**Product brief: wooden mechanical robotic hand kit**

**Who and why**
- Sold online by a brand as a build-it-yourself gift for ages 10 and up. The owner builds it, wears it on the right hand and sees how fingers work.
- Returns come from breakage in the post, missing pieces and fingers that won't move. Owners must be able to swap a broken piece at home.

**What it must do**
- The wearer's own muscles work four fingers and a thumb, each separately. No batteries.
- Each finger curls at least 160° in total, for no more than 15 N from the wearer.
- The thumb swings at least 50°.
- All digits open by themselves.
- Holds a 100 g object.
- Survives 50 N on one digit and 150 N over all of them.
- 5,000 closings per finger, indoors and dry.

**Fit and size**
- Hands up to 80 mm across the knuckles and 28 mm thick; fingers up to 17 mm across.
- Worn size at most 480 x 180 mm, seen from the palm.
- At most 400 g.
- Ships unbuilt in a carton of 340 x 280 x 70 mm.

**Build**
- Bare hands only: no glue, no tools, no adjusting.
- EN 71-1 and ASTM F963.

**Business**
- 20,000 a year.
- Retail 35 US dollars; packed kit cost at most 9.
- The maker is a wooden-puzzle shop that cuts flat sheet. Its mould budget covers only parts up to 30 mm long, and it has no labour for pre-assembly.

The designer's answer:

**What the brief comes down to**

The wearer gives 15 N per digit, and that must curl a finger, stretch whatever reopens it and still grip. Abuse is 50 N on one digit or 150 N on all. Most pieces start as flat sheet, and a ten-year-old joins it by hand.

**1. Where the wearer's hand goes**

The hand sits behind the mechanical palm and closes round a foam grip. The grip leaves 90 mm between the little-finger rail and the grip's legs, and 32 mm between its foam and the wrist pad. Felt loops are 19 mm inside. The four finger lanes fan out by 2.4° each, so they are close together at the wearer's fingers and wider at the fingertips.

**2. Levers, not sliders**

A slider is the obvious input. But the pull acts about 37 mm above the palm plate. At a friction of 0.25, a slider needs 2 x 0.25 x 37 = 18.5 mm of guide before it stops jamming. With 34 mm of stroke, that fills nearly all of the 55.5 mm between palm plate and wrist plate. A lever needs one round hole.

Each lever turns 40° on a 2 mm rib that also ties the two frame plates together. A 42 mm link lets the loop follow the wearer's finger. On the index, the distance from lever hook to root bridge grows from 69 to 103 mm, which is 34 mm of tendon. The finger needs an estimated 30.5 mm for its full curl; the rest covers slack and play.

**3. One tendon for three joints**

Linkage bars would fix how a finger curls, but they add rivets and don't wrap round an object. One tendon over three hinges of 70°, 80° and 60° does. The price is that the joints share the curl loosely, and the end joint may lag by about 20°.

Knotted cord would need adjusting, and a badly set finger comes back as a return. So the tendon is a flat PET strip, 0.35 mm thick, with a slot at each end. The die sets its length.

- Worst pull in use, at the start of the stroke: 15 N x 52/38 = 21 N.
- Weakest section in tension: 7 x 0.35 = 2.45 mm², so about 8.5 MPa, or 28 MPa at 50 N.

**4. Fingers as small banded boxes**

Moulded finger shells would be quick to build, but the segments are 42 and 48 mm between joints and the mould limit is 30 mm. So each segment is a plywood floor with tabs through two 2 mm cheeks and, beyond the root, two PET side plates. Silicone bands in notched tab necks hold them on.

- **Joint pin:** acetal, 3.5 mm, held by its collars between one segment's cheeks. The next segment's side plates turn on its ends.
- **Width:** each segment is 0.5 mm wider than the one before, so the side plates clear the cheeks by 0.25 mm a side.
- **Bridges:** the tendon tries to lift three of the four bridges. A band alone would give, so these slide 2 mm under hooks in the cheek tabs, and a lug or step stops them sliding back.

**5. Opening again**

Each hinge has its own rubber band. A single long band would leave the sharing of the curl to friction. The band's arm grows from about 5 to 10 mm as the joint bends, so the joint that is ahead meets more resistance. The estimate for a straight knuckle is 21 N mm of opening torque against 15 N mm of finger weight.

**6. The thumb gets a rod**

The thumb's hinge is turned 22° across the palm. A flat strip can't bend in its own plane, so a fifth tendon won't do. A 195 mm plywood rod hooks over a bar between two cranks and has 0.7 mm of play on each side at its rivet, so that it can sway.

The wearer presses a paddle 41 mm from the lever's pivot, and the rod's effective arm is at least 47 mm. So 15 N gives up to 15 x 41/47 = 13 N in the rod. The thumb swings from 96° to 36° above the palm.

The index tendon passes under the shut thumb. The finger hinges therefore sit only 9 mm above the palm plate, and that strip is narrowed to 7 mm there.

**7. What 9 dollars allows**

- **Plywood, 2 and 3 mm, laser-cut:** there are dozens of shapes, and none needs a tool. Fingers and ribs are mostly 2 mm to save weight; frame and thumb lever are mostly 3 mm.
- **PET, EVA foam and felt, steel-rule die:** cheap tools, clean edges. The outlines stay flat, with plain slots.
- **Acetal mouldings:** only five shapes, namely two pins, two rivet barrels and one cap. The longest is 26 mm. Stock rivets are packed out with washers, which avoids more lengths.
- **Bought:** 104 silicone retaining bands in four stock diameters, 13 return bands and one tie band.

There are no cables or hoses beyond the tendons.

**Order of assembly**

1. Lay the foam pad and the blue cover on the two faces of the wrist plate. Set in the grip cores, add the spine and thread the foam slices. Add the thumb rail, the palm plate and the little-finger rail.
2. Push in the ribs from behind. Build each lever with its link and loop, set it astride its rib and rivet it. Add the covers and the thumb bracket.
3. Build the finger segments, with a pin between the cheeks of all but the tip. Slide the bridges home, join the segments with the side plates and band them.
4. Hook in the return bands through the open back, then close it with the back plates.
5. Seat each finger in the palm plate and push a key through its tabs underneath. Hook on its tendon, then band down the tip bridge.
6. Build the thumb, key it to its wing, add the cross bar and hook on the rod. Rivet the rod and lever.

For service, finger pieces come apart by taking off their bands. The fingers contain no snaps.

**Check against the brief**

- **Hand and finger fit:** met; 90 x 32 mm for 80 x 28 mm, and 19 mm loops for 17 mm fingers.
- **Worn size:** met; about 432 x 160 mm with the fingers open, of 480 x 180 mm allowed.
- **Mass:** about 300 g by estimate; to be weighed.
- **Curl of 160° at 15 N:** to be tested. About 14 N should give 180°. With all four fingers pulled the frame flexes, and the levers reach their stops at about 187° of the hinges' 210°.
- **Thumb swing:** met; 60° against 50°.
- **Separate digits:** met but for the index. The thumb must be opened before the index makes a fist, so either the shut thumb must stop clear of it or the brand must accept this limit.
- **Self-opening, 100 g grip and 5,000 closings:** to be tested. Plain acetal pins in cut holes are the low-cost choice here.
- **50 N on one digit:** missed on paper. The thumb lever's arm sees 50 x 41 = 2,050 N mm, about 23 MPa. The weak spot is the tendon's slot at the fingertip, where a 2 mm hook bears on the film with up to 69/(2 x 0.35) = 99 MPa. At the lever's 3 mm hook it is 66 MPa. PET yields at 55 to 80 MPa, so both ends of the strip must be doubled, each with a second slot, and then tested.
- **150 N on all:** to be tested. The narrow necks of the palm plate at the finger roots are the weak spot, at an estimated 61 MPa. Birch plywood breaks near 65 MPa along the face grain, and far lower across it, so the face grain must run along the necks, and they must be widened.
- **No glue or adjusting:** met. The cost is patience, with 104 small bands to stretch.
- **Bare hands only:** to be tested, above all the plywood snap of the thumb's pad key. If its prongs crack, it must be cut from PET.
- **Home repair:** met for the fingers, missed for the levers, the ribs and bracket they are riveted to, the thumb and the palm plate it is keyed to. The square barbs of the rivets and of the thumb's two snap keys aren't made to release, so the box holds spares: one of each key, and two short barrels, three long ones and five caps, enough to rivet up one finger lever with its link. Spares don't free a broken lever or thumb piece, so before release these barbs must be reshaped to let go by hand, yet hold at 50 N on one digit; both are to be tested. The model still has the square barbs.
- **Carton:** the longest piece is 237 mm and fits; packing the whole kit is to be tested.
- **Post and missing pieces:** open; the packed carton needs a drop test, and the small pieces must be bagged and counted, as the weight of a whole kit won't show a missing band.
- **EN 71-1 and ASTM F963:** to be tested. Foam fingertips and rounded tab heads are there for this.
- **Mould limit and no pre-assembly:** met; the longest moulding is 26 mm of 30, and every piece ships loose.
- **Volume:** dies and moulds suit 20,000 a year; laser time per kit is still to be worked out.
- **Price:** not costed; it must be, against 9 dollars, before release. Tool-free plywood, steel-rule dies, five small mouldings and stock bands serve it.

design.py (build123d, millimetres) builds the pieces and their assembly, and ends with product, the parts list, where each made piece names the folder of its shop programs. Its other words: bodies: what moves as one, the first standing still; joins: how the copies of a body hold; joints: a tree, each at 0 in the pose drawn; stops: copies that meet at the end of a range; loops: pins that close a linkage; couples: gears, screws, belts and cables; cables: drawn only; order: each copy with the way it comes from, and how far; show: about six seconds of the product at work; stands: false if it is held, hung or bolted down; slings: cloth or cord fast to two bodies; yearly: how many are made in a year; spec: the ratings, loads, sizes and flows of such a product; drives: what moves each axis; tools: tool points with their payload. Part 1 of 2:

FILE: design.py
"""Wearable plywood robotic hand: a right hand, worked by four finger loops and a thumb paddle.

Hand frame: x across the palm toward the thumb, y toward the fingertips, z out of the palm, from the
middle hole of the palm plate. An outline is a list of corners, (x, y) or (x, y, radius).
"""
import math
from collections import defaultdict

from build123d import *


# Sheets and fits
THIN, THICK = 2, 3  # thin-ply birch, sorted to 0.1
SIDE, SKIN = 2, 1.5
FOAM, PAD, FELT, FILM = 5, 3, 2, 0.35
PLAY = 0.2  # tab in slot
RUN = 0.3  # pin or rivet in a cut hole
GAP = 0.3  # between faces that move
TAB, TAB_HEAD, TAB_NOTCH = 5.5, 1.5, 0.75  # a tab has a notched neck for its band
BAND = 1.5  # square section of the yellow bands
BAND_SIZES, BAND_STRETCH = (3, 6, 10, 14), 1.2  # free inside diameters, and the least stretch on the tabs
ROUND = 1

# Pins and snap rivets
KNUCKLE_PIN, THUMB_PIN = (3.5, 5, 10.3, 22), (4, 6, 13.2, 26)  # diameter, collars, length over the collars, whole length
COLLAR_WIDE = 1.5
LEAD_IN, DRAFT = 0.3, 0.6
RIVET_HEAD, RIVET_HEAD_HIGH, RIVET_BARREL, HEAD_ROUND = 11, 1.4, 6, 0.8
RIVET_BORE, RIVET_LAND, RIVET_COUNTERBORE = 3.4, 4.5, 4.3
STUD, STUD_BARB, STUD_FLATS, STUD_NOSE, STUD_SLIT, STUD_SPARE = 3.2, 4.1, 2.4, 1.7, 1.5, 0.2
RIVET_GRIPS = {"Short rivet": 7.3, "Long rivet": 12.4}  # 0.1 over for each sheet in the stack
RIVET_KEY = (4, 1.6, 1.7)  # reach, width and length of the key under the head: a rivet turns with its fork
HUB = 6.5  # radius of wood round a rivet

# The four lanes fan out from a point behind the wrist
FAN_CENTRE, FAN_STEP = 650, 2.4
FINGERS = {  # steps from the middle, knuckle station, share of the full curl, tilt of the pull link
    "index": (1.5, 91.5, 0, 26),
    "middle": (0.5, 93, 0.3, 14),
    "ring": (-0.5, 91.5, 0.49, 24),
    "little": (-1.5, 90, 0.65, 14),
}

# Finger segments: y along the segment from its pin, z toward the palm side from the middle of the floor
FINGER_HEIGHT = 9  # floor above the palm plate: the index tendon passes under the shut thumb
ROOT_WIDTH, FIRST_WIDTH, SECOND_WIDTH, TIP_WIDTH = 10.5, 11, 11.5, 12  # between the cheeks
FIRST_LENGTH, SECOND_LENGTH = 42, 48
KNUCKLE_SWING, MIDDLE_SWING, END_SWING, END_REST = 70, 80, 60, 30
ROOF, DEPTH = 6.5, 11  # cheek edges under the bridge and on the back plates
EAR, HEEL, BUTT, SHUT = 4.5, 4.9, 4, 135  # cheek ends: the butt stops a joint open, the slope at SHUT degrees closed
SOCKET = 5.4  # clears the ear with all play taken up, so that the pin alone bears
FLOOR_GAP = 3
ROOT_REAR, ROOT_TAIL, ROOT_FOOT = -34.5, -39.5, -12
SEAT_TAB = 9
SEAT_KEY, KEY_WEB = 4, 2.2  # width of a key through tabs under the palm plate, and the wood behind it
ROOT_TABS, FIRST_TABS = [(-20.5, 11)], [(11, 5), (26.5, 8.5)]  # floor tabs: station, length
SECOND_TABS, TIP_TABS = [(11, 5), (35, 7.5)], [(10, 5), (23, 5)]
ROOT_BRIDGE, FIRST_BRIDGE, SECOND_BRIDGE, TIP_BRIDGE = -26.5, 16.5, 19, 17
BRIDGE_LENGTH, LATCHED_LENGTH, BRIDGE_RIM, BRIDGE_ROUND = 10, 12, 3.7, 2.5
LATCH_TAB, LATCH = 6.5, 2  # a bridge that the tendon lifts slides under the hooks of its tabs, which bear 25 N and 10 MPa at 15 N on the loop
LUG = (3.5, 8.2)  # length and height of the lug on a side plate that keeps it there
ROOT_STEP, ROOT_TILT, ROOT_RELIEF = 0.6, 6, 10  # a root bridge is tilted into a relief to pass the step that keeps it there
ROOT_FORK = [(0, 11), (2.2, 10.5, 0.8), (2.2, 17, 1), (4.6, 17, 1), (4.8, 8.5), (7, 8, 1), (7, 0), (0, 0)]
ROOT_EYE = (6, 5.5, 3.6)  # station from the tabs, length, width
FIRST_TONGUE = [(0, 0), (5, 0), (5, -5), (4.2, -11.5, 0.5), (2.6, -11.5, 0.5), (1, -9), (0, -9)]
SECOND_TONGUE = [(0, 0), (4.8, 0), (4.8, -10.5, 1.2), (2, -10.5, 1.2), (1.5, -7.5), (0, -7.5)]
TEE_NECK, TEE_HEAD = (3.4, 3), (6, 2.4)
SIDE_EAR, SIDE_DEPTH = 4.3, 9.5
FIRST_SIDE, SECOND_SIDE, TIP_SIDE = 34, 42, 32  # lengths of the blue side plates
KEEL_TAB, FIRST_KEEL, SECOND_KEEL, TIP_KEEL_AT = 8.5, 24.5, 27.5, 9.25
# Each hinge has a return band of its own, from an anchor in the segment before to a horn that reaches back under the pin.
# Its torque rises as the joint bends (knuckle 21 to 62 N mm against 15 of finger weight, middle joint 15 to 66, end joint 14 to 60),
# faster than the tendon's arm grows: so the three curl together, and open in any attitude
RETURN_BAND, RETURN_SEAT = 2, (-9, -5)  # square section; its seat in the horn
RETURN_HORN = [(-8, -6.4), (-8, -8.6, 0.8), (-12, -8.6, 2.5), (-12, -2.1, 2.5), (FLOOR_GAP, -2.1)]
FIRST_ANCHOR, SECOND_ANCHOR, ANCHOR_DEPTH, ANCHOR_LIP = 2, 9, 7.5, 2.5
FIRST_KEY, SECOND_KEY, BAND_KEY = 17.5, 22, (-4, 6, 3.5)  # stations; height, length, length of its tabs
KNUCKLE_SHIELD_AT, FIRST_SHIELD_AT, ARROW_SHIELD_AT, HEEL_SHIELD_AT, NAIL_AT = 1.5, 25.5, 0, -6, 18
KNUCKLE_SHIELD = [(0, -7), (10, -7, 1.5), (10, 12, 1.5), (4, 12, 1), (2, 9.5, 1), (0, 9.5)]
FIRST_SHIELD = [(0, 13.5), (9.5, 12.3, 0.5), (9.5, 14.5), (6, 16.5, 1), (6, 18.5, 1), (9.7, 21, 1), (9.7, 30.5, 2), (0, 30.5)]
ARROW_SHIELD = [(0, -8), (10, -8, 2), (10, 6.5, 2), (5.5, 7.5, 1), (5.5, 16.5), (9.5, 16.5, 0.6), (3.5, 26.5, 2), (0, 26.5)]
RIDGE, NAIL_SLOPE = 16, 8  # the two clear plates of the tip meet at a ridge
HEEL_SHIELD = [(0, -12.5), (3, -12.5, 1), (6, -15, 1), (10.2, -15, 1), (10.2, -1, 1), (8, 1.5, 1), (8, RIDGE), (2.7, RIDGE), (1, 1.5), (0, 1.5)]
HEEL_EYE = 3.5
NAIL = [(0, 11), (2.7, 11, 1), (2.7, 0.3), (8, 0.3), (8, 11, 1), (10.2, 13, 1), (10.2, 25, 3), (4, 25, 2), (3, 22.5), (0, 22.5)]
NAIL_SEAT = 26
TIP_FLOOR, TIP_NOSE = 28, 48
TIP_KEY = (38, 2, 6, 3.5, 1)  # station, height, length, length of its tabs, how far they stand out
TIP_PAD = [(22.5, 1), (28, 1), (28, -8.5), (43, -6.5, 5), (55, 2, 3), (58, 9, 2), (52, 12.5, 6), (36, 12, 8), (22.5, 9, 1)]  # side outline
TIP_HOOK, TIP_HOOK_TOP = (8.5, 4.3), 6.4  # the corner in which the tendon sits
TIP_KEEL = [(TIP_FLOOR + PLAY / 2, -1), (TIP_FLOOR + PLAY / 2, 8, 1), (48, 8, 2), (50, 3, 2), (41, -5.5, 4), (30, -6.5), (3, -9, 4)]  # side outline

# Finger levers: y and z from the pivot, with the finger open
LEVER_PIVOT, LEVER_SWING = (-52, -9), 40
LEVER_RIVET, LEVER_EAR, LEVER_HOOK = (38, 19), (28, 46), (42, 33)  # heights
LEVER_HORN = [(51, 6), (56, 6, 0.5), (55, 9, 3), (47, 18, 6), (47, 42, 2), (37.5, 42, 1), (37.5, 39.5), (40, 37.5), (42, 34.5), (42, 31.5), (35, 31.5, 1.5),
              (34, 45), (22, 46), (24, 20, 6), (34, 11, 6)]  # side outline
LEVER_WAIST = (10, 25)
LEVER_SEAT, LEVER_HEEL = -63.5, (-67.5, -61, 4.5)  # notch in the wrist plate; ends and height of the heel that lands behind it
LINK_SWING, SPUR = (-5, 60), (27, 5)  # raised from the line of its lever; the spur that ends it
PULL_TILT = 18  # the wearer's finger pulls this far above the palm
LINK_LENGTH, LINK_KNEE, LINK_BEND, LINK_GAP = 42, 26, 25, 8
SPACER = 6
LOOP_RADIUS, LOOP_WIDTH, LOOP_FLARE, LOOP_BEND, LOOP_NECK, LOOP_TAIL = 9.5, 16, 30, 3, 7, 11
STRIP_WIDTH, STRIP_PADDLE, STRIP_SLOT, STRIP_WEB = 10, (13, 20), (3.4, 13.5), 3.5
STRIP_EYE = (3, 9, 3)  # width and length of the slot for the fingertip's hook, and the web beyond it
STRIP_WAIST = (7, 54, 98, 5)  # width, ends and run-out of the waist where the index strip slides under the thumb
# The lever's stroke covers the slack, the curl, and the play and stretch
STRIP_REACH = 108.5  # length over both slots, less the knuckle station
STRIP_BEND = 12  # radius that a strip takes round an edge under 6 N
ELASTIC = 1.5  # section of the thumb's return band and of the tie band

# Frame
INSIDE = 51.5  # half the width between the rails
PALM_REAR, NOTCH_WIDTH, NOTCH_END = -7, 8.5, 5.5
PALM = [(-INSIDE, PALM_REAR), (54.6, PALM_REAR), (54.6, 20), (55.5, 22), (55.5, 77, 1.5), (15, 77, 100),
        (-25, 75, 100), (-59, 71.5, 5), (-59, 46, 5), (-INSIDE, 46)]
PALM_WINDOW = [(45, 53, 2.5), (17, 53), (10, 44.5, 2), (13.5, 40.5, 2), (19.5, 47.5), (45, 47.5, 2.5)]
PALM_KEYSTONE = [(0, 45.5), (4, 45.5), (9, 53), (0, 53)]
PALM_HOLE, PALM_HOLES, PALM_SLOT, PALM_WEB = 5.2, (0, 33.5), 5.2, 2.6
PALM_TABS = [(9.5, 7.5), (30, 5.5)]
LAP = 4  # where the thumb rail and the palm plate halve
WRIST_FRONT, PAD_FRONT = -62.5, -103
WRIST_REAR = [(-INSIDE, -189, 2), (-20, -192, 100), (16, -192, 12), (30, -204, 7), (INSIDE, -190)]
SNAP_TABS = [(-1, -87.5), (1, -81.5), (1, -111)]  # side, station
SNAP_LENGTH, SNAP_BARB, SNAP_SLIT, SNAP_EYE, SNAP_ROOT = 10.5, 0.25, 1.2, 2.6, 5  # the barbs only keep a rail on until its bands are fitted
RAIL_RELIEF, SNAP_SHOULDER = 2, 1  # gap along the thumb rail, to each side of its front tab
REAR_TAB, REAR_TABS = 11, {-1: -156, 1: -175}  # length; station on each side
HOOK, HOOK_RING, HOOK_PEG, HOOK_NECK = (2.5, -143), 7, 3.6, 4.5
WRIST_SLOT = (-23.5, -148, 18, 4.5)
WRIST_ROW, WRIST_DOTS, WRIST_DOT, WRIST_BOBBIN = -166, (26.5, 7, -34), 4.5, 16.5
WRIST_SLASHES = (-15, 5, 6, 7, 2.4, 120)  # centre, count, pitch, length, width, angle
WRIST_ARROWS, WRIST_ARROW = [(-39, -132, 0), (20, -156, 0), (-13.5, -156, 180)], 2.8
WRIST_RINGS, WRIST_RING = [(45, -155), (45, -164)], 4.5
WRIST_DARTS, WRIST_DART = [(31.5, -108.5, 60), (-16, -108, 130)], (6.5, 2.4)
RAIL_BACK = -9  # side outlines of the rails
LITTLE_RAIL = [(45.5, RAIL_BACK, 3), (45.5, 7, 4), (20, 11, 30), (-111, 11, 4), (-119, 55, 6), (-166, 55, 12), (-191, 6, 3), (-191, RAIL_BACK, 3)]
RAIL_WAIST = 4  # the thumb bracket stands on it
RAIL_TENON = (14, 4)  # length and height of the tenon that takes the push of the grip and the thumb lever from the bracket
THUMB_RAIL = [(15.5, RAIL_BACK, 2), (15.5, 9.5, 2), (6, 13, 8), (-10, 11, 20), (-96, 11, 2), (-98, RAIL_WAIST, 1), (-166, RAIL_WAIST, 1), (-168, 17, 2),
              (-177, 17, 4), (-190, 4, 2), (-190, RAIL_BACK, 3)]
RIB_FRONT, RIB_DEPTH, RIB_TAIL = 42, 16, -88  # depth
RIB_CROWN = [(-40, -THICK), (-47, 0, 8), (-57, 0, 4), (-61, -THICK)]  # over the pivot of the lever
RIB_TABS, RIB_REAR_TAB = [(15, 8), (33.5, 5.5)], (-75, 12)
FRONT_COVER_TAB, REAR_COVER_TAB = (25, 6), (-49, 12)
FRONT_COVER = [(0, 12.5), (5, 12.5, 10), (12, 9.5, 10), (27, 8.5, 12), (36, 4, 8), (46, 4, 4), (51, 20, 8), (44, 46, 4), (0, 46)]
REAR_COVER = [(0, -78), (41, -78, 2), (47.5, -70, 2), (49.5, -50, 20), (49.5, -30, 2), (46.5, -27.5, 2), (0, -27.5)]
BLUE_COVER = [(-51, WRIST_FRONT), (-51, -110), (-42, -112, 6), (-33, -120), (-25, -127), (41, -127), (45, -112), (45, -103, 1), (51, -103), (51, WRIST_FRONT)]
BLUE_LOBES, BLUE_LOBE = [(-25, -121), (40, -121)], 10.5
BLUE_WINDOW = [(37, -102), (28.5, -103), (26.5, -111.5, 5), (-10, -111.5, 5), (-13, -102), (-20, -104, 3), (-35, -102), (-27, -111), (-18, -111), (-12, -115),
               (32, -115), (37, -110)]

# Grip
GRIP_AT, GRIP_HEIGHT = -136, 44  # leaves the hand 32 between the foams and 40 between the woods
SLICES, SLICE, SLICE_ROUND = 18, (28, 18), 6
CORE_PITCH, CORE_HIGH = 9.5, 5
SPINE = 16  # lies flat under the cores and takes the squeeze of the hand
CORE_NOTCH, CORE_TOE, CORE_TOE_DEEP, CORE_TAB_AT = 46, 40, 6.5, -3
TIE_AT, TIE_NOTCH = -7, 1.8  # seat of the tie band in the toes

# Thumb wing: x across and y along the wing, from the middle of its rear edge
WING_AT, WING_TURN = (79.5, 3.5), 22
WING = [(-27.5, 0, 2), (18.5, 0, 9), (18.5, 45, 2), (0, 45, 3), (-6, 55), (-27.5, 55)]
CRANK_SLOT, CRANK_SLOT_END = 3, 49
BASE_WIDTH, BASE_ROOF, BASE_BRIDGE = 13.5, 7, 21
BASE_ENDS, BASE_FOOT = (14, 43), (37, 8)  # heel and toe of a cheek; station and length of its foot
BASE_KEEL_TABS = [(13.5, 7), (BASE_FOOT[0], 9)]
TRIM_TAB = (10.5, 9)  # short, to leave wood at the root of the wing
BASE_KEY_END, BASE_KEY_BARB, BASE_KEY_SLIT = 1.5, 0.4, 9.5  # head and nose, barb, length of the slit
BASE_TIE = (17.5, 3.5, 6, 3.5)  # station, height, length, length of its tabs
BASE_KEEL = [(3, 0), (43, 0), (43, 4, 2), (27, 6.8), (15, 6.8), (11, 14, 2), (3, 14, 1), (3, 11.5), (5.5, 11), (5.5, 8), (3, 6)]  # side outline
BASE_HOOK = (5.5, 9.5)
THUMB_PIVOT = (33.5, 11)
THUMB_OPEN, THUMB_POSE, THUMB_SHUT = 96, 46, 36  # above the palm
GRASP_CURL, GRASP_THUMB = 0.45, 70

# Thumb: y along it from its pin, z toward its back from the middle of the floor
THUMB_WIDTH, THUMB_HALF_DEPTH, THUMB_ROOF = 18, 5.5, 9
THUMB_TABS, THUMB_TIP_TAB = [(8.5, 5), (26, 9)], (50, 18)
THUMB_FLOOR, THUMB_STEP, THUMB_TIP_WIDTH, THUMB_SIDE_END = 5.2, 36, 27, 64
THUMB_NOSE = [(13.5, 65), (17, 66), (17, 87, 1), (10, 88, 3), (6, 91, 2), (0, 91)]
THUMB_PAD_REAR = 57
THUMB_CAP = [(0, 56), (9, 56), (9, 65), (17, 70, 1), (17, 84.5, 1), (10, 85.5, 3), (6, 88.5, 2), (0, 88.5)]
THUMB_KEY = (77.5, 26, 2.5)  # station, length and height of its head
PRONG, PRONG_PITCH, PRONG_HOLE = 6.2, 12, 5  # the foam grips two prongs
PRONG_BARB, PRONG_TOOTH, PRONG_SLIT = 0.4, 1.5, 12  # height and length of each of two barbs, length of the slit
THUMB_SHIELD_AT, THUMB_EYE = 51, (28.5, 6)
THUMB_SHIELD = [(0, 21), (2.5, 20.5, 1), (5, 17.5, 1), (8.8, 17.5), (8.8, 22.5), (5.8, 23.5, 1), (5.8, 39.5, 1), (8.8, 41), (8.8, 43.5), (15.5, 44.5, 2),
                (15.5, 63, 3), (9.2, 63), (9.2, 55.8), (0, 55.8)]
BOSS_TAB, BOSS = (18, 5), (17.5, 44, 31.5, 13.5)  # ends, station and height of the crown
HORN_FACE, HORN_TAB, HORN_TOP = -3, 17.5, 23  # upright when the thumb stands at THUMB_POSE
YOKE = [(0, 12), (17, 12, 1), (17, 20, 2), (12, 25, 2), (5.5, 25, 0.8), (5.5, 22), (3, 22), (3, 26.5, 1), (0, 26.5)]
YOKE_HOOK = (3.7, 22.8)
CRANK, CRANK_TURN, CRANK_HALF, CRANK_END = 30, -152, 4, (8, 17)  # it tapers to an end of this length and width
CROSS_BAR = 11
BAR_TAB, BAR_HEAD = 7, (14, 2)  # width of the inner tab; width and height of the head
BAR_NECK = (-2, 4.5, 5.3, 15)  # place and width of the neck for the rod, width and slant of the notches that leave it

# Thumb lever and rod: they lean inward; x is square to the rod, from its middle
THUMB_LEVER_AT, THUMB_LEVER_LEAN = (60, -157, 24.5), 10
ROD_LENGTH, ROD_HIGH, ROD_TAIL = 195, 9, 3.5
ROD_HOOK, ROD_MOUTH = (7.5, -1.4), 3.4  # radius and drop of the hook
ROD_EYE = (7.5, 5.8, -27)  # length, width and slant: it sits askew on the cross bar
ROD_PLAY = 0.7  # to each side on its rivet, so that it can sway 3 degrees
ARM, ARM_TURN, THUMB_HUB = 50.5, -140, 7
PADDLE_SEAT, PADDLE_NECK, LEVER_TIP = 38, 12, 56
THUMB_LEVER = [(0, -THUMB_HUB), (9, -4.5, 8), (24, -5, 20), (PADDLE_SEAT, -8), (PADDLE_SEAT, 8.5), (10, 9.5, 30), (0, THUMB_HUB)]
PADDLE = [(-11.5, -9, 2), (10, -9, 2), (10, 13, 9), (-11.5, 13, 3)]
BRACKET_TAB, BRACKET_TOE = -2.5, 46
BRACKET = [(BRACKET_TOE, -5, 2), (31, 3, 10), (28.5, 25, 4), (13, 25, 6), (8, 9, 10), (0, THUMB_HUB), (-THUMB_HUB, 0)]  # upper outline

LIFT = 202.3


# Geometry helpers
def polar(radius, angle):
    return radius * math.cos(math.radians(angle)), radius * math.sin(math.radians(angle))


def turned(point, angle):
    (c, s), (x, y) = polar(1, angle), point[:2]
    return (x * c - y * s, x * s + y * c, *point[2:])


def slope(angle):
    return math.tan(math.radians(angle))


def heading(a, b):
    return math.degrees(math.atan2(b[1] - a[1], b[0] - a[0]))


def mirrored(half):
    """The whole outline of a half that starts and ends on the y axis."""
    side = [c for c in half if c[0]]
    return side + [(-c[0], *c[1:]) for c in reversed(side)]


def outline(corners):
    with BuildSketch() as sketch:
        Polygon(*[c[:2] for c in corners], align=None)
        for x, y, radius in (c for c in corners if len(c) == 3):
            fillet(sketch.vertices().sort_by_distance((x, y, 0))[0], radius)
    return sketch.sketch


def tab(length, through, head=TAB_HEAD):
    """A tab along +y that passes `through`, then has a neck for the band and a rounded head."""
    half, neck, top = length / 2, length / 2 - TAB_NOTCH, through + BAND
    return outline(mirrored([(half, -0.5), (half, through), (neck, through), (neck, top), (half, top), (half, top + head, ROUND)]))


def at(x, y, angle=0):
    return Location((x, y, 0), angle)


def lane(steps):
    """Frame of a lane, so many fan steps toward the thumb."""
    return Pos(0, -FAN_CENTRE) * Rot(0, 0, -steps * FAN_STEP) * Pos(0, FAN_CENTRE)


LANES = [lane(f[0]) for f in FINGERS.values()]
WING_FRAME = at(*WING_AT, WING_TURN)
LEAN_FRAME = Pos(*THUMB_LEVER_AT) * Rot(0, -THUMB_LEVER_LEAN, 0)
CORES = [GRIP_AT - CORE_PITCH / 2, GRIP_AT + CORE_PITCH / 2]
RIVET_HOLE, PIN_HOLE, THUMB_HOLE = ((across + RUN) / 2 for across in (RIVET_BARREL, KNUCKLE_PIN[0], THUMB_PIN[0]))
LINK_KNEE_AT = polar(LINK_KNEE, 180 + LINK_BEND)
OUTER_FACE = -THICK / 2 - ROD_PLAY  # faces of the thumb lever and its bracket, from the middle of the rod
INNER_FACE = OUTER_FACE - THICK - 2 * THIN
BRACKET_FACE = INNER_FACE - GAP - THICK
CRANK_INSIDE = THUMB_WIDTH / 2 + THIN
SEAT_RADIUS = (RETURN_BAND + PLAY) / 2
SPINE_LOW = GRIP_HEIGHT - (CORE_HIGH + THICK) / 2
CORE_AT = SPINE_LOW + THICK + CORE_HIGH / 2


def slot(x, y, wide, high):
    """Cuts the slot for a tab out of the open sketch."""
    with Locations((x, y)):
        Rectangle(wide + PLAY, high + PLAY, mode=Mode.SUBTRACT)


def hole(x, y, radius):
    with Locations((x, y)):
        Circle(radius, mode=Mode.SUBTRACT)


def keyed_hole(x, y):
    """Cuts the hole for a rivet, with the way for its key."""
    hole(x, y, RIVET_HOLE)
    with Locations((x, y)):
        Rectangle(RIVET_KEY[0] + RUN, RIVET_KEY[1] + RUN, align=(Align.MIN, Align.CENTER), mode=Mode.SUBTRACT)


def key_slot(x, y, thickness):
    """Cuts the slot for a key that lies close under the face at y."""
    with Locations((x, y)):
        Rectangle(SEAT_KEY + PLAY, thickness + PLAY / 2, align=(Align.CENTER, Align.MAX), mode=Mode.SUBTRACT)


def bar(a, b, radius, mode=Mode.ADD):
    """Adds a round-ended bar between two points to the open sketch."""
    SlotCenterPoint(((a[0] + b[0]) / 2, (a[1] + b[1]) / 2), a, 2 * radius, mode=mode)


def cheek_slots(width, station, length=TAB):
    """Cuts the two slots that sit on a pair of cheeks."""
    for side in (-1, 1):
        slot(side * (width + THIN) / 2, station, THIN, length)


def side_tabs(width, tabs, through):
    """Adds banded tabs to both edges of a floor."""
    for station, length in tabs:
        with Locations(at(width / 2, station, -90), at(-width / 2, station, 90)):
            add(tab(length, through))


# Fingers
def cheek_heel(rest, swing):
    """Corners of a cheek's rear end, from its palm edge round to its back edge."""
    c, s = polar(1, rest)
    heel = [(0, 0), (0, -HEEL), (-BUTT, -HEEL), (-BUTT, -(DEPTH + BUTT * s) / c)]
    return [(ROOF / slope(SHUT - rest - swing), ROOF)] + [turned(p, -rest) for p in heel]


def cheek_nose(length):
    """Corners of a cheek's front end, from its back edge round to its palm edge."""
    return [(length - BUTT, -DEPTH), (length - BUTT, 0), (length, 0), (length + ROOF / slope(SHUT), ROOF)]


def latch_tab(station, latch):
    """Adds the tab for a bridge, undercut for the bridge to slide on by `latch`."""
    with Locations((station, ROOF)):
        add(tab(LATCH_TAB, THIN))
        with Locations((-math.copysign(LATCH_TAB - LATCH, latch) / 2, 0)):
            Rectangle(LATCH, THIN + PLAY / 2, align=(Align.CENTER, Align.MIN), mode=Mode.SUBTRACT)


def latched_ends(station, latch):
    """Rear and front edge of a bridge that has slid home."""
    return [station + (latch + side * LATCHED_LENGTH) / 2 for side in (-1, 1)]


ROOT_CATCH = ROOT_BRIDGE + (LATCH_TAB + PLAY) / 2 - LATCH  # the line about which a root bridge tilts


def cheek(length, swing, floor_tabs, key_at, bridge_at, shields):
    with BuildPart() as part:
        with BuildSketch():
            add(outline(cheek_heel(0, swing) + cheek_nose(length)))
            hole(0, 0, SOCKET)
            with Locations((length, 0)):
                Circle(EAR)
            hole(length, 0, PIN_HOLE)
            slot(key_at, BAND_KEY[0], BAND_KEY[2], THIN)
            latch_tab(bridge_at, LATCH)
            with Locations([at(station, -DEPTH, 180) for station in shields]):
                add(tab(TAB, SKIN))
            for station, long in floor_tabs:
                slot(station, 0, long, THIN)
        extrude(amount=THIN)
    return part.part


def make_root_cheek():
    with BuildPart() as part:
        with BuildSketch():
            add(outline([(ROOT_REAR, ROOF, 2), (ROOT_REAR, -FINGER_HEIGHT), (ROOT_FOOT, -FINGER_HEIGHT), (ROOT_FOOT + 3, -DEPTH, 2)] + cheek_nose(0)))
            Circle(EAR)
            hole(0, 0, PIN_HOLE)
            latch_tab(ROOT_BRIDGE, -LATCH)
            with Locations((ROOT_BRIDGE - LATCH_TAB / 2, ROOF)):
                Rectangle(LATCH, ROOT_STEP, align=(Align.MAX, Align.MIN))
            with Locations((ROOT_CATCH, ROOF)):
                add(outline([(0, 0), (ROOT_RELIEF, -ROOT_RELIEF * slope(ROOT_TILT)), (ROOT_RELIEF + LATCH, 0)]), mode=Mode.SUBTRACT)
            with Locations(at(ROOT_BRIDGE, -FINGER_HEIGHT, 180)):
                add(tab(SEAT_TAB, THICK, THIN + KEY_WEB - BAND))
            key_slot(ROOT_BRIDGE, -FINGER_HEIGHT - THICK, THIN)
            for station, long in ROOT_TABS:
                slot(station, 0, long, THIN)
        extrude(amount=THIN)
    return part.part


def make_first_cheek():
    return cheek(FIRST_LENGTH, KNUCKLE_SWING, FIRST_TABS, FIRST_KEY, FIRST_BRIDGE, [KNUCKLE_SHIELD_AT, FIRST_SHIELD_AT])


def make_second_cheek():
    return cheek(SECOND_LENGTH, MIDDLE_SWING, SECOND_TABS, SECOND_KEY, SECOND_BRIDGE, [ARROW_SHIELD_AT])


def make_tip_cheek():
    seat_y, seat_z = polar(NAIL_SEAT, NAIL_SLOPE)
    key_at, key_height, _, key_tab, _ = TIP_KEY
    with BuildPart() as part:
        with BuildSketch():
            add(outline(cheek_heel(END_REST, END_SWING) + [(RIDGE, -DEPTH), (RIDGE + seat_y, seat_z - DEPTH, 2), (TIP_NOSE, 1, 4), (TIP_NOSE, ROOF, 2)]))
            hole(0, 0, SOCKET)
            with Locations((TIP_BRIDGE, ROOF)):
                add(tab(TAB, THIN))
            with Locations(at(HEEL_SHIELD_AT, -DEPTH, 180), at(RIDGE, -DEPTH, NAIL_SLOPE) * at(NAIL_AT, 0, 180)):
                add(tab(TAB, SKIN))
            for station, long in TIP_TABS:
                slot(station, 0, long, THIN)
            slot(key_at, key_height, key_tab, THIN)
        extrude(amount=THIN)
    return part.part


def floor(width, end, tabs, keel_at):
    """Floor of a segment; its rear corners clear the ears of the segment before."""
    with BuildPart() as part:
        with BuildSketch():
            add(outline(mirrored([(width / 2 - 2, FLOOR_GAP), (width / 2, SOCKET + 0.5), (width / 2, end)])))
            side_tabs(width, tabs, THIN + SIDE)
            slot(0, keel_at, THIN, KEEL_TAB)
        extrude(amount=THIN)
    return part.part


def make_root_floor():
    """Its tail has a tee for the return band between two guards."""
    (neck, neck_long), (head, head_long) = TEE_NECK, TEE_HEAD
    guard = ROOT_WIDTH / 2 + THIN
    with BuildPart() as part:
        with BuildSketch():
            add(outline(mirrored([(0, ROOT_TAIL), (head / 2, ROOT_TAIL, ROUND), (head / 2, ROOT_TAIL + head_long), (neck / 2, ROOT_TAIL + head_long),
                                  (neck / 2, ROOT_TAIL + head_long + neck_long + 1), (guard - 2.5, ROOT_TAIL + head_long + neck_long + 1),
                                  (guard - 2.5, ROOT_TAIL, ROUND), (guard, ROOT_TAIL, ROUND), (guard, ROOT_REAR - PLAY), (ROOT_WIDTH / 2, ROOT_REAR - PLAY),
                                  (ROOT_WIDTH / 2, -FLOOR_GAP)])))
            side_tabs(ROOT_WIDTH, ROOT_TABS, THIN)
        extrude(amount=THIN)
    return part.part


def make_first_floor():
    return floor(FIRST_WIDTH, FIRST_LENGTH - FLOOR_GAP, FIRST_TABS, FIRST_KEEL)


def make_second_floor():
    return floor(SECOND_WIDTH, SECOND_LENGTH - FLOOR_GAP, SECOND_TABS, SECOND_KEEL)


def make_tip_floor():
    return floor(TIP_WIDTH, TIP_FLOOR, TIP_TABS, TIP_KEEL_AT)


def bridge(width, latch=0, tongue=None, eye=None):
    """Plate over the tendon; a tongue carries it on toward the joint."""
    with BuildPart() as part:
        with BuildSketch():
            with Locations((0, latch / 2)):
                RectangleRounded(width + 2 * BRIDGE_RIM, LATCHED_LENGTH if latch else BRIDGE_LENGTH, BRIDGE_ROUND)
            if tongue:
                add(outline(mirrored(tongue)))
            if eye:
                with Locations((0, eye[0])):
                    SlotOverall(*eye[1:], mode=Mode.SUBTRACT)
            cheek_slots(width, latch, LATCH_TAB if latch else TAB)
        extrude(amount=THIN)
    return part.part


def make_root_bridge():
    return bridge(ROOT_WIDTH, -LATCH, ROOT_FORK, ROOT_EYE)


def make_first_bridge():
    return bridge(FIRST_WIDTH, LATCH, FIRST_TONGUE)


def make_second_bridge():
    return bridge(SECOND_WIDTH, LATCH, SECOND_TONGUE)


def make_tip_bridge():
    return bridge(TIP_WIDTH)


def side_plate(length, floor_tabs, bridge_at=None):
    """Blue side plate: its ear turns on the pin of the segment before, and its lug locks the bridge under its hooks."""
    with BuildPart() as part:
        with BuildSketch():
            add(outline([(0, SIDE_EAR), (0, -SIDE_EAR), (2.5, -SIDE_EAR, 2), (8, -SIDE_DEPTH, 3), (length - 7, -SIDE_DEPTH, 3), (length, -4, 3), (length, SIDE_EAR, 2.5)]))
            Circle(SIDE_EAR)
            if bridge_at:
                with Locations((latched_ends(bridge_at, LATCH)[0] - PLAY / 2, 0)):
                    RectangleRounded(*LUG, ROUND, align=(Align.MAX, Align.MIN))
            hole(0, 0, PIN_HOLE)
            for station, long in floor_tabs:
                slot(station, 0, long, THIN)
        extrude(amount=SIDE)
    return part.part


def make_first_side():
    return side_plate(FIRST_SIDE, FIRST_TABS, FIRST_BRIDGE)


def make_second_side():
    return side_plate(SECOND_SIDE, SECOND_TABS, SECOND_BRIDGE)


def make_tip_side():
    return side_plate(TIP_SIDE, TIP_TABS)


def shield(half, width, station, eye=None):
    """Back plate on a pair of cheek tabs; eye: station and diameter of a round hole."""
    with BuildPart() as part:
        with BuildSketch():
            add(outline(mirrored(half)))
            cheek_slots(width, station)
            if eye:
                hole(0, eye[0], eye[1] / 2)
        extrude(amount=SKIN)
    return part.part


def make_knuckle_shield():
    return shield(KNUCKLE_SHIELD, FIRST_WIDTH, KNUCKLE_SHIELD_AT)


def make_first_shield():
    return shield(FIRST_SHIELD, FIRST_WIDTH, FIRST_SHIELD_AT)


def make_arrow_shield():
    return shield(ARROW_SHIELD, SECOND_WIDTH, ARROW_SHIELD_AT)


def make_heel_shield():
    return shield(HEEL_SHIELD, TIP_WIDTH, HEEL_SHIELD_AT, (HEEL_SHIELD_AT, HEEL_EYE))


def make_nail():
    return shield(NAIL, TIP_WIDTH, NAIL_AT)


def band_seat(rest=0):
    """Cuts the seat of a return band into a horn; its mouth faces away from the pull at every angle of the joint."""
    y, z = RETURN_SEAT
    bar(turned((y, z), -rest), turned((y + 4, z - 4), -rest), SEAT_RADIUS, Mode.SUBTRACT)


def keel(tab_at, anchor, key_at):
    """Its horn takes the band that opens this segment, on an arm that grows from 5 to 10 as the joint bends; its anchor holds the next band."""
    front, low, high = tab_at + KEEL_TAB / 2 + TAB_NOTCH, -ANCHOR_DEPTH - SEAT_RADIUS, -ANCHOR_DEPTH + SEAT_RADIUS
    lip, seat = anchor - ANCHOR_LIP, anchor + SEAT_RADIUS
    with BuildPart() as part:
        with BuildSketch():
            add(outline(RETURN_HORN + [(FLOOR_GAP, -THIN / 2), (front, -THIN / 2), (front, -DEPTH, 3), (lip, -DEPTH, ROUND), (lip, low, ROUND), (seat, low, ROUND),
                                       (seat, high, ROUND)]))
            band_seat()
            with Locations((tab_at, 0)):
                Rectangle(KEEL_TAB, THIN)
            slot(key_at, *BAND_KEY[:2], THIN)
        extrude(amount=THIN)
    return part.part


def make_keel():
    return keel(FIRST_KEEL, FIRST_ANCHOR, FIRST_KEY)


def make_second_keel():
    return keel(SECOND_KEEL, SECOND_ANCHOR, SECOND_KEY)


def make_tip_keel():
    """Parts the pads; its tab passes the floor and hooks the tendon, and its horn takes the last return band."""
    key_at, key_height, key_long, *_ = TIP_KEY
    rear, front, (seat, under) = TIP_KEEL_AT - KEEL_TAB / 2, TIP_KEEL_AT + KEEL_TAB / 2, TIP_HOOK
    beak = front - 0.5
    hook = [(rear, -THIN / 2), (rear, TIP_HOOK_TOP, 1.5), (beak, TIP_HOOK_TOP, ROUND), (beak, under), TIP_HOOK, (seat, THIN / 2), (front, THIN / 2), (front, -THIN / 2)]
    with BuildPart() as part:
        with BuildSketch():
            add(outline([turned(corner, -END_REST) for corner in RETURN_HORN] + [(FLOOR_GAP, -THIN / 2)] + hook + TIP_KEEL))
            band_seat(END_REST)
            slot(key_at, key_height, key_long, THIN)
        extrude(amount=THIN)
    return part.part


def key(width, length, tab_length, over_tabs):
    """Flat cross key, shut in by its shoulders between two cheeks."""
    with BuildPart() as part:
        with BuildSketch():
            Rectangle(width, length)
            RectangleRounded(over_tabs, tab_length, ROUND)
        extrude(amount=THIN)
    return part.part


def make_band_key():
    """Leads the pull of the return bands from a keel into the cheeks."""
    return key(FIRST_WIDTH, *BAND_KEY[1:], FIRST_WIDTH + 2 * THIN)


def make_seat_key():
    """Passes both tabs of a root under the palm plate, and takes the tendon's pull-out; the seat band covers its ends."""
    with BuildPart() as part:
        with BuildSketch():
            RectangleRounded(ROOT_WIDTH + 2 * THIN, SEAT_KEY, LEAD_IN)
        extrude(amount=THIN)
    return part.part


def make_tip_key():
    _, _, long, tab_long, proud = TIP_KEY
    return key(TIP_WIDTH, long, tab_long, TIP_WIDTH + 2 * (THIN + proud))


def make_tip_pad():
    key_at, key_height, key_long, *_ = TIP_KEY
    with BuildPart() as part:
        with BuildSketch():
            add(outline(TIP_PAD))
            hole(key_at, key_height, key_long / 2)  # the corners of the key bite into it
        extrude(amount=FOAM)
    return part.part


# Pins and rivets
def pin(journal, collar, over_collars, length):
    """Pin along z, shut in between two plates by its collars."""
    with BuildPart() as part:
        Cylinder(journal / 2, length)
        chamfer(part.edges().filter_by(GeomType.CIRCLE), LEAD_IN)
        with Locations([(0, 0, side * (over_collars - COLLAR_WIDE) / 2) for side in (-1, 1)]):
            Cylinder(collar / 2, COLLAR_WIDE)
    return part.part


def make_knuckle_pin():
    return pin(*KNUCKLE_PIN)


def make_thumb_pin():
    return pin(*THUMB_PIN)


def rivet(grip):
    """Barrel half of a snap rivet: the barb of the cap catches behind the land."""
    ledge, outer = grip - RIVET_LAND, RIVET_BARREL / 2
    mouth, entry = RIVET_COUNTERBORE / 2 + (ledge + RIVET_HEAD_HIGH) * slope(DRAFT), RIVET_BORE / 2 + RIVET_LAND * slope(DRAFT)
    with BuildPart() as part:
        with BuildSketch(Plane.XZ):
            add(outline([(mouth, -RIVET_HEAD_HIGH), (RIVET_HEAD / 2, -RIVET_HEAD_HIGH, HEAD_ROUND), (RIVET_HEAD / 2, 0), (outer, 0),
                         (outer, grip - LEAD_IN), (outer - LEAD_IN, grip), (entry + LEAD_IN, grip), (entry, grip - LEAD_IN),
                         (RIVET_BORE / 2, ledge), (RIVET_COUNTERBORE / 2, ledge)]))
        revolve(axis=Axis.Z)
        with Locations((RIVET_KEY[0], 0, 0)):
            Box(RIVET_KEY[0] - outer + LEAD_IN, *RIVET_KEY[1:], align=(Align.MAX, Align.CENTER, Align.MIN))
    return part.part


def make_short_rivet():
    return rivet(RIVET_GRIPS["Short rivet"])


def make_long_rivet():
    return rivet(RIVET_GRIPS["Long rivet"])


def make_rivet_cap():
    """Head with a split, barbed stud; to pass the bore each barb gives 0.46, and its tip 0.62 of the 0.75 that the slit leaves."""
    catch, tip = RIVET_LAND + STUD_SPARE, RIVET_LAND + STUD_NOSE
    with BuildPart() as part:
        with BuildSketch(Plane.XZ):
            add(outline([(0, 0), (STUD / 2, 0), (STUD / 2, catch), (STUD_BARB / 2, catch), (STUD_BARB / 2, catch + LEAD_IN), (STUD / 2 - 0.1, tip), (0, tip)]))
        revolve(axis=Axis.Z)
        Box(2 * STUD_BARB, STUD_FLATS, 3 * tip, mode=Mode.INTERSECT)
        Box(STUD_SLIT, 2 * STUD_BARB, 3 * tip, mode=Mode.SUBTRACT)
        Cylinder(RIVET_HEAD / 2, RIVET_HEAD_HIGH, align=(Align.CENTER, Align.CENTER, Align.MAX))
        fillet(part.edges().sort_by(Axis.Z)[0], HEAD_ROUND)
    return part.part


def washer(thickness):
    with BuildPart() as part:
        with BuildSketch():
            Circle(SPACER)
            hole(0, 0, RIVET_HOLE)
        extrude(amount=thickness)
    return part.part


def make_thin_washer():
    return washer(THIN)


def make_thick_washer():
    return washer(THICK)


def make_band(length, width):
    """A band as it lies stretched round necks of this length and width."""
    with BuildPart() as part:
        with BuildSketch():
            RectangleRounded(length + 2 * BAND, width + 2 * BAND, BAND + 0.6)
            Rectangle(length, width, mode=Mode.SUBTRACT)
        extrude(amount=BAND)
    return part.part


# Finger levers, links and loops
def make_lever_side():
    """Two of them straddle the rib; the heel lands on the wrist plate at full pull."""
    rear, front, high = LEVER_HEEL
    heel = [turned((y - LEVER_PIVOT[0], z - LEVER_PIVOT[1]), -LEVER_SWING) for y, z in ((rear, high), (rear, 0), (front, 0))]
    with BuildPart() as part:
        with BuildSketch():
            add(outline([(0, 0), LEVER_RIVET, (LEVER_EAR[0] + 5, LEVER_HOOK[1] - 2), (LEVER_EAR[0] + 5, LEVER_EAR[1]), LEVER_EAR, LEVER_WAIST, (*heel[0], 3), *heel[1:]]))
            bar((0, 0), LEVER_RIVET, HUB)
            bar((0, 0), LEVER_EAR, HUB)
            for centre in ((0, 0), LEVER_RIVET):
                keyed_hole(*centre)
            hole(*LEVER_EAR, RIVET_HOLE)
        extrude(amount=THIN)
    return part.part


def make_lever_horn():
    """Middle plate of a lever: it hooks the tendon, and its toe rests on the rib when the finger is open."""
    with BuildPart() as part:
        with BuildSketch():
            add(outline(LEVER_HORN))
            with Locations(at(*LEVER_EAR, 180 + LINK_BEND - LINK_SWING[1] - math.degrees(math.asin(SPACER / LINK_KNEE)))):
                Circle(HUB)
                add(outline([(0, 0), (SPUR[0], 0, ROUND), (SPUR[0], -SPUR[1], 3), (0, -HUB)]))
            hole(*LEVER_RIVET, RIVET_HOLE)
            hole(*LEVER_EAR, RIVET_HOLE)
        extrude(amount=THICK)
    return part.part


def make_link():
    with BuildPart() as part:
        with BuildSketch():
            bar((0, 0), LINK_KNEE_AT, HUB)
            bar((-LINK_LENGTH, 0), LINK_KNEE_AT, HUB)
            for centre in ((0, 0), LINK_KNEE_AT, (-LINK_LENGTH, 0)):
                keyed_hole(*centre)
        extrude(amount=THIN)
    return part.part


def strip_length(finger):
    return FINGERS[finger][1] + STRIP_REACH


def strip_guides(finger):
    """Frame, station and height of each point that a tendon bears on, from the lever's hook to the fingertip's."""
    root, first, second, tip = segment_frames(finger)
    return [(lever_frame(finger), LEVER_HOOK[0] - FILM / 2, LEVER_HOOK[1]),
            (root, latched_ends(ROOT_BRIDGE, -LATCH)[0], ROOF), (root, ROOT_BRIDGE + max(c[1] for c in ROOT_FORK), ROOF),
            (first, FIRST_BRIDGE + min(c[1] for c in FIRST_TONGUE), ROOF), (first, latched_ends(FIRST_BRIDGE, LATCH)[1], ROOF),
            (second, SECOND_BRIDGE + min(c[1] for c in SECOND_TONGUE), ROOF), (second, latched_ends(SECOND_BRIDGE, LATCH)[1], ROOF),
            (tip, TIP_HOOK[0] + FILM / 2, TIP_HOOK[1] - FILM / 2)]


def strip_course(finger):
    """Place of a tendon's paddle, its straights, and the angles of the bends between them; its slack lies behind the lever's hook."""
    root, radius = segment_frames(finger)[0], STRIP_BEND + FILM / 2
    points = [tuple((root.inverse() * frame * Pos(0, y, z)).position)[1:] for frame, y, z in strip_guides(finger)]
    circles = [(points[0], 0)]
    for before, edge, after in zip(points, points[1:], points[2:]):
        if heading(edge, after) - heading(before, edge) > 1:
            y, z = polar(STRIP_BEND, (heading(before, edge) + heading(edge, after)) / 2 + 90)
            circles.append(((edge[0] + y, edge[1] + z), radius))
    circles.append((points[-1], 0))
    spans = list(zip(circles, circles[1:]))
    straights = [math.sqrt(math.dist(a, b) ** 2 - (ra - rb) ** 2) for (a, ra), (b, rb) in spans]
    ways = [heading(a, b) + math.degrees(math.asin((ra - rb) / math.dist(a, b))) for (a, ra), (b, rb) in spans]
    slack = strip_length(finger) - sum(straights) - radius * math.radians(ways[-1] - ways[0])
    place = root * Pos(0, *points[0]) * Rot(ways[0], 0, 0) * Pos(0, -slack, -FILM / 2)
    return place, [straights[0] + slack, *straights[1:]], [b - a for a, b in zip(ways, ways[1:])]


def strip_paddle(length):
    """The lever's end of a tendon, from the rear end of its slot."""
    (wide, long), half = STRIP_PADDLE, STRIP_WIDTH / 2
    with BuildSketch() as sketch:
        add(outline(mirrored([(wide / 2, -STRIP_WEB, 3), (wide / 2, long - 8, 10), (half, long, 10), (half, length)])))
        RectangleRounded(*STRIP_SLOT, 0.2, align=(Align.CENTER, Align.MIN), mode=Mode.SUBTRACT)
    return sketch.sketch


def strip_nose(length):
    """The fingertip's end of a tendon, up to the front end of its slot and the web beyond."""
    wide, long, web = STRIP_EYE
    with BuildSketch() as sketch:
        add(outline(mirrored([(STRIP_WIDTH / 2, 0), (STRIP_WIDTH / 2, length + web, 2)])))
        with Locations((0, length)):
            RectangleRounded(wide, long, 0.2, align=(Align.CENTER, Align.MAX), mode=Mode.SUBTRACT)
    return sketch.sketch


def strip_waist():
    """The two reliefs that let the index strip pass the thumb's inner crank."""
    wide, rear, front, run = STRIP_WAIST
    beyond = STRIP_WIDTH - wide / 2
    with BuildSketch() as sketch:
        add(outline([(beyond, rear - 2 * run), (beyond, front + 2 * run), (wide / 2, front, 10), (wide / 2, rear, 10)]))
        mirror(about=Plane.YZ)
    return sketch.sketch


def strip(finger):
    """A tendon: one flat strip from hook to hook, here as it lies under the bridges."""
    _, straights, bends = strip_course(finger)
    here, way = Vector(straights[0], FILM / 2), 0
    with BuildPart() as part:
        extrude(strip_paddle(straights[0]), amount=FILM, dir=(0, 0, 1))
        with BuildSketch(Plane.YZ):
            with BuildLine():
                for angle, straight in zip(bends, [*straights[1:-1], 0]):
                    here = JernArc(here, polar(1, way), STRIP_BEND + FILM / 2, angle) @ 1
                    way += angle
                    if straight:
                        here = PolarLine(here, straight, way) @ 1
            trace(line_width=FILM)
        extrude(amount=STRIP_WIDTH / 2, both=True)
        with BuildSketch(Pos(0, here.X, here.Y) * Rot(way, 0, 0)):
            add(strip_nose(straights[-1]))
        extrude(amount=FILM / 2, both=True)
        if finger == "index":
            extrude(strip_waist(), amount=STRIP_WIDTH, both=True, mode=Mode.SUBTRACT)
    return part.part


def make_index_strip():
    return strip("index")


def make_middle_strip():
    return strip("middle")


def make_ring_strip():
    return strip("ring")


def make_little_strip():
    return strip("little")


def loop_flank():
    """Length of the straight between the neck and the ring of a finger loop."""
    c, s = polar(1, LOOP_FLARE)
    return ((LOOP_RADIUS + FELT / 2) * c - (LINK_GAP - FELT) / 2 - (LOOP_BEND + FELT / 2) * (1 - c)) / s

def make_loop():
    """Felt strip, folded double on the last rivet of a link."""
    (c, s), neck, bend, ring = polar(1, LOOP_FLARE), (LINK_GAP - FELT) / 2, LOOP_BEND + FELT / 2, LOOP_RADIUS + FELT / 2
    flared = (neck + bend * (1 - c), -LOOP_NECK - bend * s)
    wide = (ring * c, flared[1] - loop_flank() * c)
    with BuildPart() as part:
        with BuildSketch():
            with BuildLine():
                Line((neck, LOOP_TAIL), (neck, -LOOP_NECK))
                TangentArc((neck, -LOOP_NECK), flared, tangent=(0, -1))
                Line(flared, wide)
                mirror(about=Plane.YZ)
                TangentArc(wide, (-wide[0], wide[1]), tangent=(s, -c))
            trace(line_width=FELT)
        extrude(amount=LOOP_WIDTH / 2, both=True)
        Cylinder(RIVET_BARREL / 2, 2 * LINK_GAP, rotation=(0, 90, 0), mode=Mode.SUBTRACT)
    return part.part


# Frame
def crank_stop():
    """Where the wing's slots end, so that the cranks meet them with the thumb shut."""
    hub, end = (turned(corner, THUMB_SHUT + CRANK_TURN) for corner in ((0, -THUMB_HALF_DEPTH), (CRANK - CRANK_END[0] / 2, -CRANK_HALF)))
    return THUMB_PIVOT[0] + hub[0] - (THUMB_PIVOT[1] + hub[1] + THICK) / slope(heading(hub, end))


def make_palm_plate():
    """Guide plate, knuckle bar and thumb wing in one."""
    stack = THIN + SIDE
    with BuildPart() as part:
        with BuildSketch() as sketch:
            add(outline(PALM))
            with Locations(WING_FRAME):
                add(outline(WING))
            for station, long in PALM_TABS:
                with Locations(at(-INSIDE, station, 90)):
                    add(tab(long, THICK))
            with Locations([way * Pos(0, NOTCH_END) for way in LANES]):
                Rectangle(NOTCH_WIDTH, 20, align=(Align.CENTER, Align.MAX), mode=Mode.SUBTRACT)
            fillet([v for v in sketch.vertices() if abs(v.Y - PALM_REAR) < 0.01 and -INSIDE + 1 < v.X < INSIDE - 1], 3)
            with Locations((INSIDE + THICK / 2, LAP)):
                Rectangle(THICK + PLAY, 20, align=(Align.CENTER, Align.MAX), mode=Mode.SUBTRACT)
            for side in (-1, 1):
                add(outline([(side * c[0], *c[1:]) for c in PALM_WINDOW]), mode=Mode.SUBTRACT)
            add(outline(mirrored(PALM_KEYSTONE)), mode=Mode.SUBTRACT)
            with BuildSketch(mode=Mode.PRIVATE) as mark:  # a slot between two round holes
                Rectangle(PALM_SLOT, PALM_HOLES[1], align=(Align.CENTER, Align.MIN))
                with Locations([(0, y) for y in PALM_HOLES]):
                    Circle(PALM_HOLE / 2 + PALM_WEB, mode=Mode.SUBTRACT)
                    Circle(PALM_HOLE / 2)
            with Locations([lane(steps) for steps in (-1, 0, 1)]):
                add(mark.sketch, mode=Mode.SUBTRACT)
            for way, (_, knuckle, *_) in zip(LANES, FINGERS.values()):
                with Locations(way):
                    cheek_slots(ROOT_WIDTH, knuckle + ROOT_BRIDGE, SEAT_TAB)
                    for station, long in RIB_TABS:
                        slot(0, station, THIN, long)
            with Locations(WING_FRAME):
                for station, long in BASE_KEEL_TABS:
                    slot(0, station, THICK, long)
                for side in (-1, 1):
                    slot(side * (BASE_WIDTH + 2 * THIN + stack) / 2, TRIM_TAB[0], stack, TRIM_TAB[1])
                    with Locations((side * (CRANK_INSIDE + THIN / 2), crank_stop())):
                        RectangleRounded(CRANK_SLOT, CRANK_SLOT_END - crank_stop(), (CRANK_SLOT - THIN) / 2, align=(Align.CENTER, Align.MIN), mode=Mode.SUBTRACT)
                cheek_slots(BASE_WIDTH, *BASE_FOOT)
        extrude(amount=THICK)
    return part.part


def snap_tab():
    """Split tab along +y, with barbs behind the rail."""
    half = SNAP_LENGTH / 2
    return outline(mirrored([(half, -0.5), (half, THICK), (half + SNAP_BARB, THICK), (half + SNAP_BARB, 2 * THICK, 2.5)]))


def lever_seats():
    with Locations([way * Pos(0, LEVER_SEAT) for way in LANES]):
        Rectangle(NOTCH_WIDTH, 10, align=(Align.CENTER, Align.MIN), mode=Mode.SUBTRACT)


def core_notches(end=CORE_NOTCH):
    with Locations([(end, y) for y in CORES]):
        Rectangle(20, THICK + PLAY, align=(Align.MIN, Align.CENTER), mode=Mode.SUBTRACT)


def make_wrist_plate():
    slot_x, slot_y, slot_long, slot_wide = WRIST_SLOT
    slash_x, slashes, slash_pitch, slash_long, slash_wide, slash_angle = WRIST_SLASHES
    with BuildPart() as part:
        with BuildSketch():
            add(outline([(-INSIDE, WRIST_FRONT), *WRIST_REAR, (INSIDE, PAD_FRONT), (INSIDE - RAIL_RELIEF, PAD_FRONT), (INSIDE - RAIL_RELIEF, WRIST_FRONT)]))
            with Locations((INSIDE, SNAP_TABS[1][1])):
                Rectangle(RAIL_RELIEF, SNAP_LENGTH + 2 * SNAP_SHOULDER, align=(Align.MAX, Align.CENTER))
            for side, station in SNAP_TABS:
                with Locations(at(side * INSIDE, station, -90 * side)):
                    add(snap_tab())
                    with Locations((0, -SNAP_ROOT)):
                        Circle(SNAP_EYE / 2, mode=Mode.SUBTRACT)
                        Rectangle(SNAP_SLIT, 20, align=(Align.CENTER, Align.MIN), mode=Mode.SUBTRACT)
            with Locations([at(side * INSIDE, station, -90 * side) for side, station in REAR_TABS.items()]):
                add(tab(REAR_TAB, THICK))
            core_notches()
            lever_seats()
            with Locations(LANES):
                slot(0, RIB_REAR_TAB[0], THIN, RIB_REAR_TAB[1])
            with Locations(HOOK):  # mushroom hook for the tie band
                Circle(HOOK_RING, mode=Mode.SUBTRACT)
                Circle(HOOK_PEG)
                Rectangle(HOOK_RING + 1, HOOK_NECK, align=(Align.MIN, Align.CENTER))
            with Locations((slot_x, slot_y)):  # vents
                SlotOverall(slot_long, slot_wide, rotation=90, mode=Mode.SUBTRACT)
            for x in WRIST_DOTS:
                hole(x, WRIST_ROW, WRIST_DOT / 2)
            with Locations((WRIST_BOBBIN, WRIST_ROW)):
                add(outline(mirrored([(4.5, -2.2), (3, 0, 2), (4.5, 2.2)])), mode=Mode.SUBTRACT)
            with Locations((slash_x, WRIST_ROW)), GridLocations(slash_pitch, 0, slashes, 1):
                SlotOverall(slash_long, slash_wide, rotation=slash_angle, mode=Mode.SUBTRACT)
            with Locations([at(*arrow) for arrow in WRIST_ARROWS]):
                RegularPolygon(WRIST_ARROW, 3, mode=Mode.SUBTRACT)
            for centre in WRIST_RINGS:
                hole(*centre, WRIST_RING / 2)
            with Locations([at(*dart) for dart in WRIST_DARTS]):
                SlotOverall(*WRIST_DART, mode=Mode.SUBTRACT)
        extrude(amount=THICK)
    return part.part


def make_wrist_pad():
    with BuildPart() as part:
        with BuildSketch():
            add(outline([(-INSIDE, PAD_FRONT, ROUND), *WRIST_REAR, (INSIDE, PAD_FRONT, ROUND)]))
            with Locations([(side * INSIDE, station) for side, station in REAR_TABS.items()]):
                RectangleRounded(2 * (THICK + BAND + TAB_HEAD), REAR_TAB - 2 * TAB_NOTCH, ROUND)
            core_notches()
        extrude(amount=PAD)
    return part.part


def rail_slots(side):
    """Cuts the slots for the wrist plate and its pad."""
    for station in (y for s, y in SNAP_TABS if s == side):
        slot(station, -THICK / 2, SNAP_LENGTH, THICK)
    slot(REAR_TABS[side], (PAD - THICK) / 2, REAR_TAB, THICK + PAD)


def make_little_rail():
    with BuildPart() as part:
        with BuildSketch():
            add(outline(LITTLE_RAIL))
            rail_slots(-1)
            for station, long in PALM_TABS:
                slot(station, -THICK / 2, long, THICK)
            for y in CORES:
                slot(y, CORE_AT, THICK, CORE_HIGH)
            slot(GRIP_AT, SPINE_LOW + THICK / 2, CORE_PITCH + THICK, THICK)
        extrude(amount=THICK)
    return part.part


def make_thumb_rail():
    with BuildPart() as part:
        with BuildSketch():
            add(outline(THUMB_RAIL))
            with Locations((GRIP_AT, RAIL_WAIST)):
                RectangleRounded(RAIL_TENON[0], 2 * RAIL_TENON[1], ROUND)
            rail_slots(1)
            with Locations((LAP, -THICK / 2)):
                Rectangle(20, THICK + PLAY, align=(Align.MIN, Align.CENTER), mode=Mode.SUBTRACT)
            for y in CORES:
                slot(y, CORE_TAB_AT, THICK, TAB)
        extrude(amount=THICK)
    return part.part


def make_rib():
    """Ties palm plate to wrist plate, and carries a lever and the red covers."""
    seat = -THICK - SKIN
    with BuildPart() as part:
        with BuildSketch():
            add(outline([(RIB_FRONT, -THICK), *RIB_CROWN, (LEVER_SEAT + 1, -THICK), (LEVER_SEAT + 1, seat), (RIB_TAIL, seat), (RIB_TAIL, seat - 4, 2),
                         (RIB_TAIL + 12, -RIB_DEPTH, 6), (RIB_FRONT - 4, -RIB_DEPTH, 3), (RIB_FRONT, -RIB_DEPTH + 6, 3)]))
            for station, long in RIB_TABS:
                with Locations((station, -THICK)):
                    add(tab(long, THICK))
            with Locations((RIB_REAR_TAB[0], seat)):
                add(tab(RIB_REAR_TAB[1], THICK + SKIN))
            for station, long in (FRONT_COVER_TAB, REAR_COVER_TAB):
                with Locations(at(station, -RIB_DEPTH, 180)):
                    add(tab(long, SKIN))
            hole(*LEVER_PIVOT, RIVET_HOLE)
        extrude(amount=THIN)
    return part.part


def cover(half, rib_tab):
    with BuildPart() as part:
        with BuildSketch():
            add(outline(mirrored(half)))
            with Locations(LANES):
                slot(0, rib_tab[0], THIN, rib_tab[1])
        extrude(amount=SKIN)
    return part.part


def make_front_cover():
    return cover(FRONT_COVER, FRONT_COVER_TAB)


def make_rear_cover():
    return cover(REAR_COVER, REAR_COVER_TAB)


def make_blue_cover():
    with BuildPart() as part:
        with BuildSketch():
            add(outline(BLUE_COVER))
            with Locations(BLUE_LOBES):
                Circle(BLUE_LOBE)
            add(outline(BLUE_WINDOW), mode=Mode.SUBTRACT)
            core_notches(CORE_TOE - PLAY)
            lever_seats()
            with Locations(LANES):
                slot(0, RIB_REAR_TAB[0], THIN, RIB_REAR_TAB[1])
        extrude(amount=SKIN)
    return part.part


def leaning(x, z):
    """A point of the hand in the frame of the thumb lever."""
    return turned((x - THUMB_LEVER_AT[0], z - THUMB_LEVER_AT[2]), -THUMB_LEVER_LEAN)


def leaning_face(offset, z):
    """The x at which a face of the thumb lever's frame passes this height."""
    return THUMB_LEVER_AT[0] + offset / polar(1, THUMB_LEVER_LEAN)[0] - (z - THUMB_LEVER_AT[2]) * slope(THUMB_LEVER_LEAN)


def make_grip_core():
    """Bar for the foam slices, with a leg that carries the thumb bracket and hooks round the wrist plate."""
    top, low, leg = CORE_AT + CORE_HIGH / 2, CORE_AT - CORE_HIGH / 2, SLICES * FOAM - INSIDE
    lean = at(THUMB_LEVER_AT[0], THUMB_LEVER_AT[2], THUMB_LEVER_LEAN)
    knee, toe = RAIL_WAIST - 0.5, -THICK - PLAY / 2
    with BuildPart() as part:
        with BuildSketch():
            add(outline([(-INSIDE, top), (-INSIDE, low), (leg, low), (leg, 12, 6), (CORE_TOE + 1, PAD), (CORE_NOTCH, PAD), (CORE_NOTCH, toe), (CORE_TOE, toe),
                         (CORE_TOE, toe - CORE_TOE_DEEP, 1.5), (INSIDE, toe - CORE_TOE_DEEP, 1.5), (INSIDE, knee), (leaning_face(BRACKET_FACE, knee), knee),
                         (leaning_face(BRACKET_FACE, top), top, 2)]))
            with Locations(at(-INSIDE, CORE_AT, 90)):
                add(tab(CORE_HIGH, THICK))
            with Locations(at(INSIDE, CORE_TAB_AT, -90), lean * at(BRACKET_FACE, BRACKET_TAB, -90)):
                add(tab(TAB, THICK))
            with Locations((INSIDE, TIE_AT)):
                SlotOverall(2 * TIE_NOTCH + 1, TIE_NOTCH, mode=Mode.SUBTRACT)
        extrude(amount=THICK)
    return part.part
